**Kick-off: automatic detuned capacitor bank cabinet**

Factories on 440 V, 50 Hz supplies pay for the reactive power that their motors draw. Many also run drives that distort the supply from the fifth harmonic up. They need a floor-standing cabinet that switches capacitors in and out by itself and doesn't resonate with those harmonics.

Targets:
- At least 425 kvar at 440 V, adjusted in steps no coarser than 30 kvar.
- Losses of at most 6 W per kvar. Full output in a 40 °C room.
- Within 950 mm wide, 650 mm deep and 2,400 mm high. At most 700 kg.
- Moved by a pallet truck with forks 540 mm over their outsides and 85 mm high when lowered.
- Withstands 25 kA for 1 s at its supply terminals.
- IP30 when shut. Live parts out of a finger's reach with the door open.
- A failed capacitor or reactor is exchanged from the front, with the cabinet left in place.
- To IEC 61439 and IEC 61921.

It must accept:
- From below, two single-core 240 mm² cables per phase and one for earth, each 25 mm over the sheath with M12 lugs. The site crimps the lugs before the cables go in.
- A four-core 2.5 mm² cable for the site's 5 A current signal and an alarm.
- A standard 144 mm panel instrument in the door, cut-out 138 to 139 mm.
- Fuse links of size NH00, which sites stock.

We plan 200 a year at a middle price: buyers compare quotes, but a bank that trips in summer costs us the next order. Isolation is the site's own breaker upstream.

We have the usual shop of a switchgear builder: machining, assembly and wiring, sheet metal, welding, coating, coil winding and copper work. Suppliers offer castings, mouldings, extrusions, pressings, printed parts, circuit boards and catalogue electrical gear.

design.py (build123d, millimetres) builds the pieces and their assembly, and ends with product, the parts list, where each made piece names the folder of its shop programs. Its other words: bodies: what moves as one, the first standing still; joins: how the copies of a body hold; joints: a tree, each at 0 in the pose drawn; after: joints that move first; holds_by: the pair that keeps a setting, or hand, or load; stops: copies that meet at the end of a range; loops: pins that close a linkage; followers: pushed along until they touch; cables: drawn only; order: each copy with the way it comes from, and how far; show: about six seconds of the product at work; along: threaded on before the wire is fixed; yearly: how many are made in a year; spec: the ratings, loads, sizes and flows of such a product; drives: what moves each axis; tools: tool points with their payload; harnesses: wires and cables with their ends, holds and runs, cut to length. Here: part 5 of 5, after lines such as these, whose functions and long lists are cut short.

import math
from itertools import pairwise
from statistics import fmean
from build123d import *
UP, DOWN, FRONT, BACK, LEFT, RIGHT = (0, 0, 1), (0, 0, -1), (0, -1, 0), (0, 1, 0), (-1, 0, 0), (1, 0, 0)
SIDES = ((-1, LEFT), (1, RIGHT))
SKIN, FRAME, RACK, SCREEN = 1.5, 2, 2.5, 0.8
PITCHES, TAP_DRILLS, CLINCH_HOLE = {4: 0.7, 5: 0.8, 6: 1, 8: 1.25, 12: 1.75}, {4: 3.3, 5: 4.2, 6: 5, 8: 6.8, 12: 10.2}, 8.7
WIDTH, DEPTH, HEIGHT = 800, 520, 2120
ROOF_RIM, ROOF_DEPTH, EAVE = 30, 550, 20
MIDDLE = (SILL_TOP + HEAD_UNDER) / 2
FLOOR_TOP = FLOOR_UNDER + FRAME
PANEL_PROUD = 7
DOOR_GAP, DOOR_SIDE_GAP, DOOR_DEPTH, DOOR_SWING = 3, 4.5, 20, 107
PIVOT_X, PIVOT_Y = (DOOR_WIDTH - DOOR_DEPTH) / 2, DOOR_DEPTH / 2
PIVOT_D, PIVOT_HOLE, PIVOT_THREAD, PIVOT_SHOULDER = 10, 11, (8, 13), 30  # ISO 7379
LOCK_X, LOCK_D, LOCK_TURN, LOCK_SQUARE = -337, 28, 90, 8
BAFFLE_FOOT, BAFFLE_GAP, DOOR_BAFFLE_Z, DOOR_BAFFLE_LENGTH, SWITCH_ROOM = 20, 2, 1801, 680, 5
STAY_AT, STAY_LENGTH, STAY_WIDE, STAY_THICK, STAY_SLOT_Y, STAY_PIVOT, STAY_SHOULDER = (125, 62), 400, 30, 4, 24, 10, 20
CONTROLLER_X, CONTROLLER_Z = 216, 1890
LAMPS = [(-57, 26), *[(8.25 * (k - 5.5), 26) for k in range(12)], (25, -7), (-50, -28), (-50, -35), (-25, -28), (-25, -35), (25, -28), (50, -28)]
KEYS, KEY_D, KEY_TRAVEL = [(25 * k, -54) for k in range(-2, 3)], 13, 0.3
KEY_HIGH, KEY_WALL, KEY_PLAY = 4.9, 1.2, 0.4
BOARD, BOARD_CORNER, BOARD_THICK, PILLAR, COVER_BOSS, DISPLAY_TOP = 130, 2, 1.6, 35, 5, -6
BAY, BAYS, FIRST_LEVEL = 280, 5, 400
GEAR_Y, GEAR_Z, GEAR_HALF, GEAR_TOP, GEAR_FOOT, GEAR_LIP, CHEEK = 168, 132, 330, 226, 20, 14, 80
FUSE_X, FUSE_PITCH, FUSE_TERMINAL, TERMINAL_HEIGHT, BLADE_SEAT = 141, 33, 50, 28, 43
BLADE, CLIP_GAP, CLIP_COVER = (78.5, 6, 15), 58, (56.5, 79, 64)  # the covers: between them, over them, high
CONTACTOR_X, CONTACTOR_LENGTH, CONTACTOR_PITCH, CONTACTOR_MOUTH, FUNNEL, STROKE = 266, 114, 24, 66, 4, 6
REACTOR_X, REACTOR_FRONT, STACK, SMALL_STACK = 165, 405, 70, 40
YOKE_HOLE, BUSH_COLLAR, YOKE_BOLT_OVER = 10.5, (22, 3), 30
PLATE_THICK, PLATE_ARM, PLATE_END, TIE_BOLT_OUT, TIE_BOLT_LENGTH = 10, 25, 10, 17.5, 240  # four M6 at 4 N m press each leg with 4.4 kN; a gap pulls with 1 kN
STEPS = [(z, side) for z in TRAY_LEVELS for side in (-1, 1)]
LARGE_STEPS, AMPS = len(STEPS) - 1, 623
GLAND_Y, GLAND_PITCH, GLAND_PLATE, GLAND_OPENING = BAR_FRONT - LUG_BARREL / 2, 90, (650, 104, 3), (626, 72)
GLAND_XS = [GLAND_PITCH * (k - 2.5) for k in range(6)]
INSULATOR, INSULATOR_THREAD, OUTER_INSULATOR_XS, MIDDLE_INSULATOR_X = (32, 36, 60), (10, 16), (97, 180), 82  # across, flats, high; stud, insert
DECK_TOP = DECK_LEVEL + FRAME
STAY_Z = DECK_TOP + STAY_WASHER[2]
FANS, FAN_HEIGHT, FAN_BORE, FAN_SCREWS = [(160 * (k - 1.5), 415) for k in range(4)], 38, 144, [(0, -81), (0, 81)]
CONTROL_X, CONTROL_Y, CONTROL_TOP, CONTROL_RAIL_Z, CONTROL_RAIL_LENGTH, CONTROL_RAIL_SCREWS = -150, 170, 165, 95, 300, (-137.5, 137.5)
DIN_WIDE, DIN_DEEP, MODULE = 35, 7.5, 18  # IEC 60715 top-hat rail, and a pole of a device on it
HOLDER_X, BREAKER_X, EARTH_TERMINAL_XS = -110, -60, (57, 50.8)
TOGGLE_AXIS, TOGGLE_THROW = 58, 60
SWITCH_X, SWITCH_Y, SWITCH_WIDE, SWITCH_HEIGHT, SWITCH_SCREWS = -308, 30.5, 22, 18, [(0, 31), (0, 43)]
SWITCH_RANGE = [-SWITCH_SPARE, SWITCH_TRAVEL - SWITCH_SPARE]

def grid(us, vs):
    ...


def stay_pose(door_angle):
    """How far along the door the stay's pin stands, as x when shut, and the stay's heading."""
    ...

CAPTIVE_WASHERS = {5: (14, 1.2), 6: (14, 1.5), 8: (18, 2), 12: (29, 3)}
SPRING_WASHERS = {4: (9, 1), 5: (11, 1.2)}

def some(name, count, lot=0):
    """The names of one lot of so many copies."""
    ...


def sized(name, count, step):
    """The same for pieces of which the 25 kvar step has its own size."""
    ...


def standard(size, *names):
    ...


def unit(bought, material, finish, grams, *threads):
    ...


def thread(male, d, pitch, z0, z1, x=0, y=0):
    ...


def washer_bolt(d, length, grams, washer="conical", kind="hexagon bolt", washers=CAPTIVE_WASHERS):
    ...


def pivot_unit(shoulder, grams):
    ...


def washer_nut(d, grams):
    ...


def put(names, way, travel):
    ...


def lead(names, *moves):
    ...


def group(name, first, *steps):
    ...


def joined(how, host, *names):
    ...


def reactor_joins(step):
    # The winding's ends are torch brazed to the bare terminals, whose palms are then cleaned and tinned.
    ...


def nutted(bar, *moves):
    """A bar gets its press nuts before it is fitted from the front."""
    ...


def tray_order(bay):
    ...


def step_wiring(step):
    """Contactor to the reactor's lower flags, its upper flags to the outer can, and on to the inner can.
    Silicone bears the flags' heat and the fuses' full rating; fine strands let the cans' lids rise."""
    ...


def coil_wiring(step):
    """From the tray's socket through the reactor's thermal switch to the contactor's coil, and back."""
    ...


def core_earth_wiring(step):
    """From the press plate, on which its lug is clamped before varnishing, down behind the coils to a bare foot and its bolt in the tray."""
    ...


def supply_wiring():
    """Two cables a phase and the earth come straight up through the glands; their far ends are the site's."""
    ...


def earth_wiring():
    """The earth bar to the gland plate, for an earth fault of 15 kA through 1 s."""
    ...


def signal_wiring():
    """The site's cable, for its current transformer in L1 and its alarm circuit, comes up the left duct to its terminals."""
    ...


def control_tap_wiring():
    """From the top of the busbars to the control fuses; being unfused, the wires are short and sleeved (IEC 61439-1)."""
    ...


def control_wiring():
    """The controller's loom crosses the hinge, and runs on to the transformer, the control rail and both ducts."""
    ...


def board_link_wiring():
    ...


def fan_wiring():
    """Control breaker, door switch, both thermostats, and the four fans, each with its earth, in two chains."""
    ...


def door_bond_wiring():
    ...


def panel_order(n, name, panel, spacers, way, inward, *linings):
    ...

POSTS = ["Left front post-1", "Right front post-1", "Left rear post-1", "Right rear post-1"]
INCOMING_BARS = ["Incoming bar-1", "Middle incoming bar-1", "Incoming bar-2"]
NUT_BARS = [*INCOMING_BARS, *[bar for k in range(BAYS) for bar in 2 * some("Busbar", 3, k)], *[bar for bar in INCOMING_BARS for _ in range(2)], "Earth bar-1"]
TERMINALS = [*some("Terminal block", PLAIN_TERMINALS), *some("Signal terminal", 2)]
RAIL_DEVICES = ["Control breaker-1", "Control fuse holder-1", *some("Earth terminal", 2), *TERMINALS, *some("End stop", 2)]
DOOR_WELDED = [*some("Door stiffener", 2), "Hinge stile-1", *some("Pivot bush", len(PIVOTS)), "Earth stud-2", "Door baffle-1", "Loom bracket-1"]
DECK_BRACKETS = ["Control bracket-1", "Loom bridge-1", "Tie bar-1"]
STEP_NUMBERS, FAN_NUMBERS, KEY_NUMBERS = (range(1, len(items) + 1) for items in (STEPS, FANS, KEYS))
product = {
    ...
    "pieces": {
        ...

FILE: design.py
        "Lock nut": unit("thin nut M22x1.5", "mild steel S235", "zinc steel", 10, thread(False, 22, 1.5, 0, 5)),
        "Power gland": unit("cable gland M40x1.5", "PA6", "light grey plastic", 55, thread(True, 40, 1.5, 0, -12)),
        "Power gland nut": unit("gland lock nut M40x1.5", "PA6", "light grey plastic", 6, thread(False, 40, 1.5, 0, 7)),
        "Earth gland": unit("cable gland M50x1.5 with reducing seal", "PA6", "light grey plastic", 80, thread(True, 50, 1.5, 0, -12)),
        "Earth gland nut": unit("gland lock nut M50x1.5", "PA6", "light grey plastic", 10, thread(False, 50, 1.5, 0, 8)),
        "Signal gland": unit("cable gland M20x1.5", "PA6", "light grey plastic", 11, thread(True, 20, 1.5, 0, -12)),
        "Signal gland nut": unit("gland lock nut M20x1.5", "PA6", "light grey plastic", 2, thread(False, 20, 1.5, 0, 6)),
        "Supply lug": unit("compression cable lug DIN 46235, 240 mm2, M12", "copper ETP", "tin", 220),
        "Grommet": unit("snap-in grommet for a 25 hole", "PA6 V0", "black plastic", 2),
        "Floor plug": unit("snap-in blanking plug for a 32 hole", "PA6 V0", "black plastic", 3),
        "Bar insulator": unit("stand-off insulator 1500 V, 60 high, M8 stud and M8 insert", "BMC", "#9c2f24 plastic", 115,
                              thread(True, 8, 1.25, 0, -INSULATOR_THREAD[0]), thread(False, 8, 1.25, INSULATOR[2], INSULATOR[2] - INSULATOR_THREAD[1])),
        "Pivot screw": pivot_unit(PIVOT_SHOULDER, 33),
        "Stay screw": pivot_unit(STAY_PIVOT, 21),
        "Stay slide screw": pivot_unit(STAY_SHOULDER, 27),
        **{name: washer_nut(8, 8) for name in ("Stay nut", "Yoke nut", "Lug nut")},
        "Stay washer": unit("large washer 8.4 x 24 x 2, ISO 7093, 300 HV", "steel C45", "zinc steel", 6),
        "Thrust washer": unit("polyamide thrust washer 10.5 x 16 x 3", "PA6", "white plastic", 0.4),
        "Earth nut": unit("nut M6 with captive toothed lock washer", "mild steel S235", "zinc steel", 3, thread(False, 6, 1, 0, 6)),
        "Yoke bush": unit("glass-epoxy insulating sleeve with washer for M8, 75 long", "G10 laminate", "#b9c48a plastic", 6),
        "Small yoke bush": unit("glass-epoxy insulating sleeve with washer for M8, 45 long", "G10 laminate", "#b9c48a plastic", 4.5),
        "Earth stud": unit("earthing weld stud M6x14 with collar", "stainless steel 304", "stainless steel", 5, thread(True, 6, 1, 2, 16)),
        "Board pillar": unit("hexagon pillar M3x35, male and female", "brass C360", "brass", 7,
                             thread(True, 3, 0.5, 0, -6), thread(False, 3, 0.5, PILLAR, PILLAR - 10)),
        "Cam screw": washer_bolt(5, 8, 4),
        "Tray bolt": washer_bolt(6, 12, 7, "toothed lock"),
        "Bond bolt": washer_bolt(12, 35, 60, "toothed lock"),
        "Roof bond bolt": washer_bolt(12, 25, 50, "toothed lock"),
        **{name: washer_bolt(5, 14, 4, "toothed lock", "button head screw") for name in ("Panel bond screw", "Guard bond screw")},
        "Contactor screw": washer_bolt(5, 12, 3, kind="button head screw", washers=SPRING_WASHERS),
        "Transformer screw": washer_bolt(5, 10, 3, kind="button head screw", washers=SPRING_WASHERS),
        "Fan screw": washer_bolt(4, 45, 5, kind="pan head screw", washers=SPRING_WASHERS),
        "Duct screw": washer_bolt(4, 5, 2, kind="pan head screw", washers=SPRING_WASHERS),
        "Yoke bolt": washer_bolt(8, STACK + YOKE_BOLT_OVER, 43),
        "Small yoke bolt": washer_bolt(8, SMALL_STACK + YOKE_BOLT_OVER, 34),
        "Reactor bolt": washer_bolt(6, 12, 7, "toothed lock"),
        "Tie bolt": unit(f"non-magnetic hexagon bolt M6x{TIE_BOLT_LENGTH} A2-70 with captive conical washer", "stainless steel 304", "stainless steel", 57,
                         thread(True, 6, PITCHES[6], CAPTIVE_WASHERS[6][1] + 37 - TIE_BOLT_LENGTH, CAPTIVE_WASHERS[6][1] - TIE_BOLT_LENGTH)),
        "Comb bolt": washer_bolt(6, 105, 24),
        "Cross link bolt": washer_bolt(8, 25, 19),
        "Fuse link bolt": washer_bolt(8, 16, 16),
        "Lug bolt": washer_bolt(8, 20, 17),
        "Earth bar bolt": washer_bolt(8, 20, 17),
        "Rack earth bolt": washer_bolt(8, 16, 16),
        "Insulator bolt": washer_bolt(8, 25, 19),
        "Tap bolt": washer_bolt(8, 50, 28),
        "Control tap bolt": washer_bolt(12, 30, 56),
        "Fishplate bolt": washer_bolt(12, 35, 60),
        "Supply bolt": washer_bolt(12, 40, 64),
        **{name: washer_nut(12, 28) for name in ("Capacitor nut", "Bond nut")},
        **standard("ISO4017 M12x20", "Roof bolt"),
        **standard("ISO4762 M8x10", "Stop screw"),
        **standard("ISO7380 M5x10", "Guard screw", "Gland plate screw", "DIN rail screw"),
        **standard("ISO7380 M5x12", "Panel screw", "Fuse base screw", "Shroud screw"),
        **standard("ISO7380 M6x10", "Upright screw", "Rail bolt"),
        **standard("ISO7045 M3x16", "Cover screw"),
        **standard("ISO7045 M4x25", "Door switch screw"),
        **standard("ISO7045 M4x40", "Clamp screw"),
        **standard("CLINCH M6", "Plinth nut"),
        **standard("INSERT M3x5", "Case insert"),
        **standard("INSERT M4x6", "Clamp insert"),
    },
    "bodies": {
        "cabinet": ["Floor pan-1"],
        "door": ["Door-1", *DOOR_WELDED, "Upper door screen-1", "Lower door screen-1",
                 "Earth nut-2", "Lock housing-1", "Lock nut-1", "Controller case-1", "Controller fascia-1", "Key fascia-1",
                 "Display window-1", *some("Light pipe", len(LAMPS)), *some("Key switch", 5), *some("Case insert", 4), "Display board-1", *some("Board pillar", 4), "Relay board-1",
                 "Controller cover-1", *some("Cover screw", 4), *some("Controller clamp", 2), *some("Clamp insert", 2), *some("Clamp screw", 2)],
        "lock": ["Lock insert-1", "Lock cam-1", "Cam screw-1"],
        "stay": ["Door stay-1", "Stay slide screw-1", "Stay nut-1", "Stay spring-1", *some("Thrust washer", 2, 1)],
        "door switch": ["Door switch plunger-1"],
        "toggle": ["Breaker toggle-1"],
        **{f"key {n}": [f"Key-{n}", f"Key switch plunger-{n}"] for n in KEY_NUMBERS},
        **{f"armature {n}": [f"Contactor armature-{n}"] for n in STEP_NUMBERS},
        **{f"impeller {n}": [f"Fan impeller-{n}"] for n in FAN_NUMBERS},
    },
    "joins": [
        # MIG welds on the frame, ground flush outside; the jambs are spot welded
        *joined("weld", "Floor pan-1", *POSTS, *some("Skirt", 2), "Sill-1", "Rear rail-1", "Incomer bracket-1", *some("Guard tab", 2)),
        *joined("weld", "Incomer bracket-1", *some("Earth boss", 2)),
        *[j for rail_name in ("Sill-1", "Head rail-1") for j in joined("weld", rail_name, *POSTS[:2])],
        *[j for rail_name in some("Rear rail", 2) for j in joined("weld", rail_name, *POSTS[2:])],
        *[j for k in range(2) for kind in ("Skirt", "Side rail") for j in joined("weld", f"{kind}-{k + 1}", *POSTS[k::2])],
        *[[a, b, "weld"] for kind in ("Lifting block", "Foot plate") for a, b in zip(some(kind, 4), POSTS)],
        *[j for k in range(2) for j in joined("weld", f"Lifting rail-{k + 1}", *some("Lifting block", 2, k))],
        *[[a, b, "weld"] for a, b in zip(some("Door jamb", 2), POSTS)],
        ["Pivot block-1", "Sill-1", "weld"], ["Pivot block-2", "Head rail-1", "weld"], ["Hinge lug-1", "Door jamb-2", "weld"],
        *joined("weld", "Right front post-1", *some("Pivot block", 2), "Earth stud-1"),
        # Spot, stud and projection welds on door, panels and trays; the pivot bushes are TIG welded
        *joined("weld", "Door-1", *DOOR_WELDED),
        *[j for k in range(2) for j in joined("weld", f"Side panel-{k + 1}", *some("Panel spacer", 6, k))],
        *joined("weld", "Back panel-1", *some("Panel spacer", 20)[12:]),
        *[j for k in range(BAYS) for j in joined("weld", f"Tray-{k + 1}", *some("Tray bearer", 2, k), f"Gear plate-{k + 1}")],
        *joined("weld", "Fan deck-1", *DECK_BRACKETS),
        *[[a, b, "weld"] for a, b in zip(some("Joint shield", BAYS), [*some("Tray", BAYS)[1:], "Fan deck-1"])],
        # Clinch nuts hold by the sheet that flows into their serrated undercut, not by interference
        *[[a, b, "press"] for a, b in zip(some("Plinth nut", 2), POSTS)],
        *[[f"Bar nut-{n}", bar, "press"] for n, bar in enumerate(NUT_BARS, 1)],
        # Acrylic adhesive tape
        *joined("glue", "Door-1", "Upper door screen-1", "Lower door screen-1"),
        *[j for k in range(2) for j in joined("glue", f"Side panel-{k + 1}", *some("Side screen", 2, k))],
        ["Roof screen-1", "Roof-1", "glue"], ["Door stop strip-1", "Door jamb-1", "glue"],
        *[[a, b, "glue"] for k in range(2) for a, b in zip(some("Air block", 3, k), 2 * some("Upright", 2, k))],
        *joined("glue", "Controller case-1", "Controller fascia-1", "Key fascia-1", "Display window-1"),
        # The knurled inserts are melted in, and the light pipes hold by crush ribs
        *joined("press", "Controller case-1", *some("Case insert", 4), *some("Light pipe", len(LAMPS))),
        *[[f"Clamp insert-{n}", f"Controller clamp-{n}", "press"] for n in (1, 2)],
        *joined("solder", "Display board-1", *some("Key switch", 5)),
        # Sprung catches and fuse jaws
        ["Grommet-1", "Fan deck-1", "snap"], *[[name, "Floor pan-1", "snap"] for name in some("Floor plug", 2)],
        *[[f"Coil socket-{n}", f"Gear plate-{(n + 1) // 2}", "snap"] for n in STEP_NUMBERS],
        *joined("snap", "DIN rail-1", *RAIL_DEVICES),
        *joined("press", "Terminal bridge-1", *TERMINALS[:3]),  # its sprung pins plug in
        *[j for n in STEP_NUMBERS for j in joined("clamp", f"Fuse base-{n}", *sized("Fuse", 3, n - 1))],
        *[j for n in STEP_NUMBERS for j in reactor_joins(n - 1)],
    ],
    "joints": [
        {"name": "door", "type": "hinge", "on": "cabinet", "moves": "door", "at": [PIVOT_X, PIVOT_Y, MIDDLE], "axis": UP,
         "range": [0, DOOR_SWING], "after": {"lock": LOCK_TURN}, "holds_by": ["Thrust washer-4", "Door baffle-1"]},
        {"name": "stay", "type": "hinge", "on": "cabinet", "moves": "stay", "at": [*STAY_AT, STAY_Z + STAY_THICK / 2], "axis": UP,
         "range": [0, round(stay_pose(DOOR_SWING)[1] - stay_pose(0)[1], 1)], "after": {"lock": LOCK_TURN}},
        {"name": "lock", "type": "hinge", "on": "door", "moves": "lock", "at": [LOCK_X, 0, MIDDLE], "axis": FRONT,
         "range": [0, LOCK_TURN], "holds_by": ["Lock housing-1", "Lock insert-1"]},
        {"name": "door switch", "type": "slide", "on": "cabinet", "moves": "door switch", "at": [SWITCH_X, SWITCH_Y, DECK_TOP + SWITCH_HEIGHT / 2],
         "axis": FRONT, "range": SWITCH_RANGE},
        {"name": "control breaker", "type": "hinge", "on": "cabinet", "moves": "toggle", "axis": RIGHT, "range": [0, TOGGLE_THROW],
         "at": [CONTROL_X + BREAKER_X, CONTROL_Y - DIN_DEEP - TOGGLE_AXIS, DECK_TOP + CONTROL_RAIL_Z], "holds_by": ["Control breaker-1", "Breaker toggle-1"]},
        *[{"name": f"key {n}", "type": "slide", "on": "door", "moves": f"key {n}", "at": [CONTROLLER_X + u, 0, CONTROLLER_Z + v], "axis": BACK,
           "range": [-KEY_PLAY, KEY_TRAVEL]} for n, (u, v) in zip(KEY_NUMBERS, KEYS)],  # outward only the key moves, on its plunger
        *[{"name": f"step {n}", "type": "slide", "on": "cabinet", "moves": f"armature {n}", "at": [side * CONTACTOR_X, GEAR_Y - 102, z + GEAR_Z], "axis": BACK,
           "range": [0, STROKE]} for n, (z, side) in zip(STEP_NUMBERS, STEPS)],
        *[{"name": f"fan {n}", "type": "hinge", "on": "cabinet", "moves": f"impeller {n}", "at": [x, y, DECK_TOP + FAN_HEIGHT / 2], "axis": UP}
          for n, (x, y) in zip(FAN_NUMBERS, FANS)],
    ],
    "loops": [{"between": ["door", "stay"], "type": "slot", "at": [stay_pose(0)[0], STAY_SLOT_Y, DOOR_BAFFLE_Z - SKIN / 2], "axis": UP, "along": RIGHT}],
    "stops": [
        {"joint": "door", "at": 0, "between": ["Door-1", "Door stop strip-1"]},
        {"joint": "door", "at": DOOR_SWING, "between": ["Door baffle-1", "Stay slide screw-1"]},
        *[{"joint": "lock", "at": end, "between": ["Lock insert-1", "Lock housing-1"]} for end in (0, LOCK_TURN)],
        *[{"joint": "control breaker", "at": end, "between": ["Breaker toggle-1", "Control breaker-1"]} for end in (0, TOGGLE_THROW)],
        *[{"joint": "door switch", "at": end, "between": ["Door switch plunger-1", "Door switch-1"]} for end in SWITCH_RANGE],
        *[{"joint": f"key {n}", "at": -KEY_PLAY, "between": [f"Key-{n}", "Controller case-1"]} for n in KEY_NUMBERS],
        *[{"joint": f"key {n}", "at": KEY_TRAVEL, "between": [f"Key switch plunger-{n}", f"Key switch-{n}"]} for n in KEY_NUMBERS],
        *[{"joint": f"step {n}", "at": end, "between": [f"Contactor armature-{n}", f"Contactor-{n}"]} for n in STEP_NUMBERS for end in (0, STROKE)],
    ],
    "followers": [{"joint": "door switch", "between": ["Door switch plunger-1", "Door-1"], "toward": 1}],
    "drives": [
        *[{"joint": f"step {n}", "by": [f"Contactor-{n}", f"Contactor armature-{n}"], "rated": 60, "peak": 120, "speed": 240, "brake": False} for n in STEP_NUMBERS],
        *[{"joint": f"fan {n}", "by": [f"Fan frame-{n}", f"Fan impeller-{n}"], "rated": 0.035, "peak": 0.05, "speed": 16200, "brake": False} for n in FAN_NUMBERS],
    ],
    # Supplies:
    #   mains 3 x 440 V, 623 A, from the site's breaker: 2 x 240 mm2 a phase (Mains supply), incoming bars, fishplates, busbars, cross links, NH00 fuses
    #   measuring and control 440 V, 1 A: top tray's busbars (Control tap), control fuse holder, controller and transformer (Control)
    #   control 230 V, 1.7 A, earthed at its neutral: transformer, control breaker (Control), controller and door switch (Fans)
    #   earth: earth bar, bolted to frame and rack; gland plate (Earth), door (Door bond), and from the control rail to the transformer (Control) and the fans (Fans);
    #   panels, roof, incomer guard, trays and the reactors' bare feet by their toothed washers; the reactors' cores by a lead each (Core earth 1 to 10)
    #   logic 5 V, 0.6 A: the relay board's supply module, and on to the display board (Board link)
    #   current signal 5 A: the site's current transformer, signal terminals (Current signal), controller (Control)
    #   alarm, the site's 230 V, 1 A: a volt-free contact of the controller (Control), two terminals (Current signal); held shut while all is well, it opens
    #   on overheating, an open door, a dead controller, or a step that gives no kvar (thermal switch, fuse); the fault stays on the display until a key is pressed
    # Loads:
    #   steps 1 to 9, 66 A each, and step 10, 33 A: fuse links, contactor, reactor, capacitors (Step 1 to 10)
    #   controller, 4 W: straight from the control breaker (Fans, Control); it senses the relays' common, and when door switch or limit thermostat
    #   has cut that, it opens its relays, gives the alarm and waits 60 s before the next step
    #   fans 1 to 4, 30 W each: from the door switch through the fan thermostat (Fans)
    #   contactor coils 1 to 10, 8 W each: door switch, limit thermostat (Fans), the controller's relays, the duct on the step's side,
    #   the tray's socket (Control), the reactor's thermal switch (Coil 1 to 10); opening the door drops all steps
    "cables": [],
    "harnesses": [supply_wiring(), earth_wiring(), door_bond_wiring(),
                  *[wiring(step) for wiring in (step_wiring, coil_wiring, core_earth_wiring) for step in range(len(STEPS))],
                  control_tap_wiring(), fan_wiring(), signal_wiring(), control_wiring(), board_link_wiring()],
    # Frame, door and panels are coated between welding and fitting, and the nuts and bolts that hold ring lugs are tightened as the wires are laid
    "order": [
        {"put": ["Floor pan-1"]},
        put(["Incomer bracket-1", *some("Guard tab", 2)], UP, 60), put(some("Earth boss", 2), BACK, 60),
        group("sill", "Sill-1", put("Pivot block-1", DOWN, 80)), put("@sill", FRONT, 60),
        put("Skirt-1", LEFT, 100), put("Skirt-2", RIGHT, 100), put(POSTS[::2], LEFT, 100), put(POSTS[1::2], RIGHT, 100),
        *[lead(name, (-s * 70, 0, 0), (0, out, 0)) for name, (out, s) in zip(some("Foot plate", 4), grid((-100, 100), (-1, 1)))],
        put(some("Door jamb", 2), UP, 2000), put("Hinge lug-1", LEFT, 60),
        put("Side rail-1", LEFT, 60), put("Side rail-2", RIGHT, 60), put(some("Rear rail", 2), BACK, 60),
        group("head", "Head rail-1", put("Pivot block-2", UP, 80)), put("@head", UP, 100),
        put(some("Lifting block", 4), UP, 100), put(some("Lifting rail", 2), UP, 100), put("Earth stud-1", LEFT, 40), put("Earth nut-1", LEFT, 40),
        put(some("Plinth nut", 2), BACK, 20), put("Door stop strip-1", FRONT, 60),
        *[lead(name, (0, 0, 100), (-s * 100, 0, 0), (0, 150, 0)) for name, (s, _) in zip(some("Floor plug", 2), SIDES)],
        group("cable entry", "Gland plate-1", put("Bond bolt-1", DOWN, 40), put("Bond nut-1", UP, 40), put("Signal gland-1", UP, 30), put("Signal gland nut-1", DOWN, 30)),
        lead("@cable entry", (0, 0, 150), (0, -250, 0)), put(some("Gland plate screw", 4), UP, 40),
        *[step for k, (s, way) in enumerate(SIDES) for step in (
            *[lead(name, (-s * 4, 0, 0), (0, -t * 20, 0), (0, 0, 100), (-s * 56, 0, 0), (0, t * 150, 0)) for name, t in zip(some("Upright", 2, k), (-1, 1))],
            put(some("Upright screw", 6, k), way, 40), lead(some("Air block", 3, k), (0, 0, 160), (-s * 70, 0, 0), (0, -600, 0)))],
        *nutted("Earth bar-1", (0, 0, 80)), put(some("Earth bar bolt", 2), BACK, 60), put(some("Rack earth bolt", 2), RIGHT, 40),
        put(some("Rack earth bolt", 2, 1), LEFT, 40), put("Bond bolt-2", BACK, 40), put("Bond nut-2", FRONT, 40),
        put(some("Bar insulator", 6), FRONT, 200), *[step for bar in INCOMING_BARS for step in nutted(bar)], put(some("Insulator bolt", 6), FRONT, 200),
        *[step for k, ((s, way), hand) in enumerate(zip(SIDES, ("Left", "Right"))) for step in (
            lead(some(hand + " tray rail", 6), (0, 0, 10), (-s * 45, 0, 0), (0, -600, 0)), put(some("Rail bolt", 12, k), (-s, 0, 0), 40),
            put([f"Wiring duct-{k + 1}"], way, 80), put(some("Duct screw", 3, k), way, 80))],
        *[step for bay in range(BAYS) for step in tray_order(bay)],
        put(some("Control tap bolt", 3), FRONT, 150),

        group("fan deck", "Fan deck-1", put(f"Joint shield-{BAYS}", DOWN, 50), put([*DECK_BRACKETS, "Grommet-1"], UP, 50),
              put(["Fan thermostat-1", "Limit thermostat-1"], UP, 50),
              *[put([f"Fan frame-{n}", f"Fan impeller-{n}"], UP, 180) for n in FAN_NUMBERS],
              put(some("Fan guard", 4), UP, 180), put(some("Fan screw", 8), UP, 180),
              put(["Transformer core-1", "Control transformer-1"], FRONT, 250), put(some("Transformer screw", 4), UP, 180),
              put("DIN rail-1", FRONT, 150), put(some("DIN rail screw", 2), FRONT, 150),
              put(["Control breaker-1", "Breaker toggle-1"], FRONT, 150), *[put(name, FRONT, 150) for name in RAIL_DEVICES[1:]], put("Terminal bridge-1", FRONT, 100),
              put(["Door switch-1", "Door switch plunger-1"], UP, 180), put(some("Door switch screw", 2), UP, 180)),
        put("@fan deck", FRONT, 600), put(some("Tray bolt", 4, BAYS), FRONT, 100),
        # On site each supply cable gets its gland and lug outside the cabinet, comes up through the open floor, and is bolted on from the front
        lead("Gland strip-1", (0, 0, 80), (0, -200, 0)), put(some("Gland plate screw", 2, 2), UP, 40),
        lead(some("Power gland", 6), (0, 0, 80), (0, -200, 0)), put([*some("Power gland nut", 6), "Earth gland-1"], DOWN, 30),
        lead("Earth gland nut-1", (0, 0, 90), (-40, 0, 0), (0, -300, 0)), put(some("Supply lug", 7), FRONT, 250), put(some("Supply bolt", 7), FRONT, 250),
        put(some("Bar shroud", BAYS), FRONT, 150), put(some("Shroud screw", BAYS), FRONT, 100),
        lead("Guard-3", (0, -7, 0), (0, 0, -52), (0, -100, 0)), put(["Incomer guard-1", *[f"Guard-{n}" for n in (1, 2, 4, 5)]], FRONT, 100),
        put(some("Guard screw", 4 * BAYS + 2) + some("Guard bond screw", 2), FRONT, 100),
        group("display board", "Display board-1", *[put([f"Key switch-{n}", f"Key switch plunger-{n}"], FRONT, 20) for n in KEY_NUMBERS], put(some("Key", 5), FRONT, 20)),
        group("controller", "Controller case-1", put(some("Case insert", 4), BACK, 70), put(["Display window-1", *some("Light pipe", len(LAMPS))], FRONT, 20),
              put(["Controller fascia-1", "Key fascia-1"], FRONT, 20), put("@display board", BACK, 70), put(some("Board pillar", 4), BACK, 70),
              put("Relay board-1", BACK, 40), put("Controller cover-1", BACK, 30), put(some("Cover screw", 4), BACK, 30)),
        *[group(f"clamp {n}", f"Controller clamp-{n}", put(f"Clamp insert-{n}", FRONT, 20)) for n in (1, 2)],
        group("stay slide", "Stay slide screw-1", put("Stay spring-1", UP, 40), put("Thrust washer-4", UP, 40)),
        group("door", "Door-1", put(DOOR_WELDED, BACK, 40),
              put(["Upper door screen-1", "Earth nut-2"], BACK, 40), lead("Lower door screen-1", (0, 3, 0), (-12, 0, 0), (0, 40, 0)),
              lead("@stay slide", (0, 0, -25), (0, 60, 0)), put("Thrust washer-3", UP, 20), put("Door stay-1", UP, 16), put("Stay nut-1", UP, 30),
              put(["Lock housing-1", "Lock insert-1"], FRONT, 50), put("Lock nut-1", BACK, 50),
              put("@controller", FRONT, 80), lead("@clamp 1", (0, -6, 0), (12, 0, 0), (0, 80, 0)),
              lead("@clamp 2", (0, -6, 0), (-12, 0, 0), (0, 80, 0)), put(some("Clamp screw", 2), BACK, 70)),
        put(["Thrust washer-1", "Stay washer-1"], FRONT, 80), put("@door", FRONT, 100),
        *[lead(name, (0, 0, 25), (0, 50, 0), (0, 0, 320)) for name in ("Thrust washer-2", "Stay screw-1")],
        lead("Stay nut-2", (0, 0, -12), (0, 190, 0), (300, 0, 0)),
        *[lead(f"Pivot screw-{n}", (0, 0, lift), (-3.8, 2, 0), (-10, 18, 0), (-4.2, 0, 0), (0, 0, rise), (0, 4.5, 0), (0, 0, 250))
          for n, lift, rise in ((1, 50, 1750), (3, 50, 750), (2, -50, 10))],
        lead("Lock cam-1", (0, 5, 0), (-13.5, 0, 0), (0, 0, 1100)), lead("Cam screw-1", (0, 7.5, 0), (-26, 0, 0), (0, 0, 1100)),
        put("Duct lid-1", LEFT, 80), put("Duct lid-2", RIGHT, 80),
        *panel_order(1, "left panel", "Side panel-1", range(1, 7), LEFT, RIGHT, some("Side screen", 2)),
        *panel_order(2, "right panel", "Side panel-2", range(7, 13), RIGHT, LEFT, some("Side screen", 2, 1)),
        *panel_order(3, "back panel", "Back panel-1", range(13, 21), BACK, FRONT),
        group("roof", "Roof-1", put("Roof screen-1", DOWN, 50)), put("@roof", UP, 60), put([*some("Roof bolt", 3), "Roof bond bolt-1"], UP, 40),
    ],
    "show": [
        {"move": {"key 3": KEY_TRAVEL}, "seconds": 0.2},
        {"move": {"key 3": 0}, "seconds": 0.1},
        *[{"move": {f"step {n}": STROKE}, "seconds": 0.1} for n in STEP_NUMBERS],
        {"move": {f"fan {n}": 720 for n in FAN_NUMBERS}, "seconds": 0.8, "steady": True},
        {"move": {"lock": LOCK_TURN, **{f"fan {n}": 1440 for n in FAN_NUMBERS}}, "seconds": 0.8},
        {"move": {"door": 3, **{f"step {n}": 0 for n in STEP_NUMBERS}, **{f"fan {n}": 1620 for n in FAN_NUMBERS}}, "seconds": 0.2},
        {"move": {"door": 105, **{f"fan {n}": 2520 for n in FAN_NUMBERS}}, "seconds": 2},
        {"move": {"control breaker": TOGGLE_THROW}, "seconds": 0.8},
    ],
    "spec": {
        "size": [WIDTH + 2 * PANEL_PROUD, ROOF_DEPTH, HEIGHT],  # without the screws' heads
        "grams": 600000,
        "volts": 440, "amps": AMPS, "hz": 50, "kvar": 475, "cooling": "AF", "ip": 30,
        "ka": 25, "bil_kv": 8, "watts_lost": 2400,  # design values that a type test has to confirm; the impulse level is the bars'
        "mates": [["Controller case-1", "meter 144"], ["Door-1", "cutout 144"], ["Fuse-1", "NH00 fuse"],
                  ["Fuse base-1", "NH00 base", [-FUSE_X - CLIP_COVER[0] / 2, GEAR_Y - BLADE_SEAT, FIRST_LEVEL + GEAR_Z], RIGHT],
                  ["DIN rail-1", "DIN rail"], ["Control breaker-1", "DIN foot"], ["Incoming bar-1", "bar end 40"], ["Supply lug-7", "lug M12"],
                  ["Gland plate-1", "gland hole M40", [GLAND_XS[0], GLAND_Y, FLOOR_TOP + GLAND_PLATE[2]], UP],
                  ["Gland plate-1", "gland hole M20"], ["Power gland-1", "gland M40"]],
        "swap": {"pull": FRONT, "grip": "Fuse-1", "release": "sprung jaws", "live": False, "tools": True},
    },
}
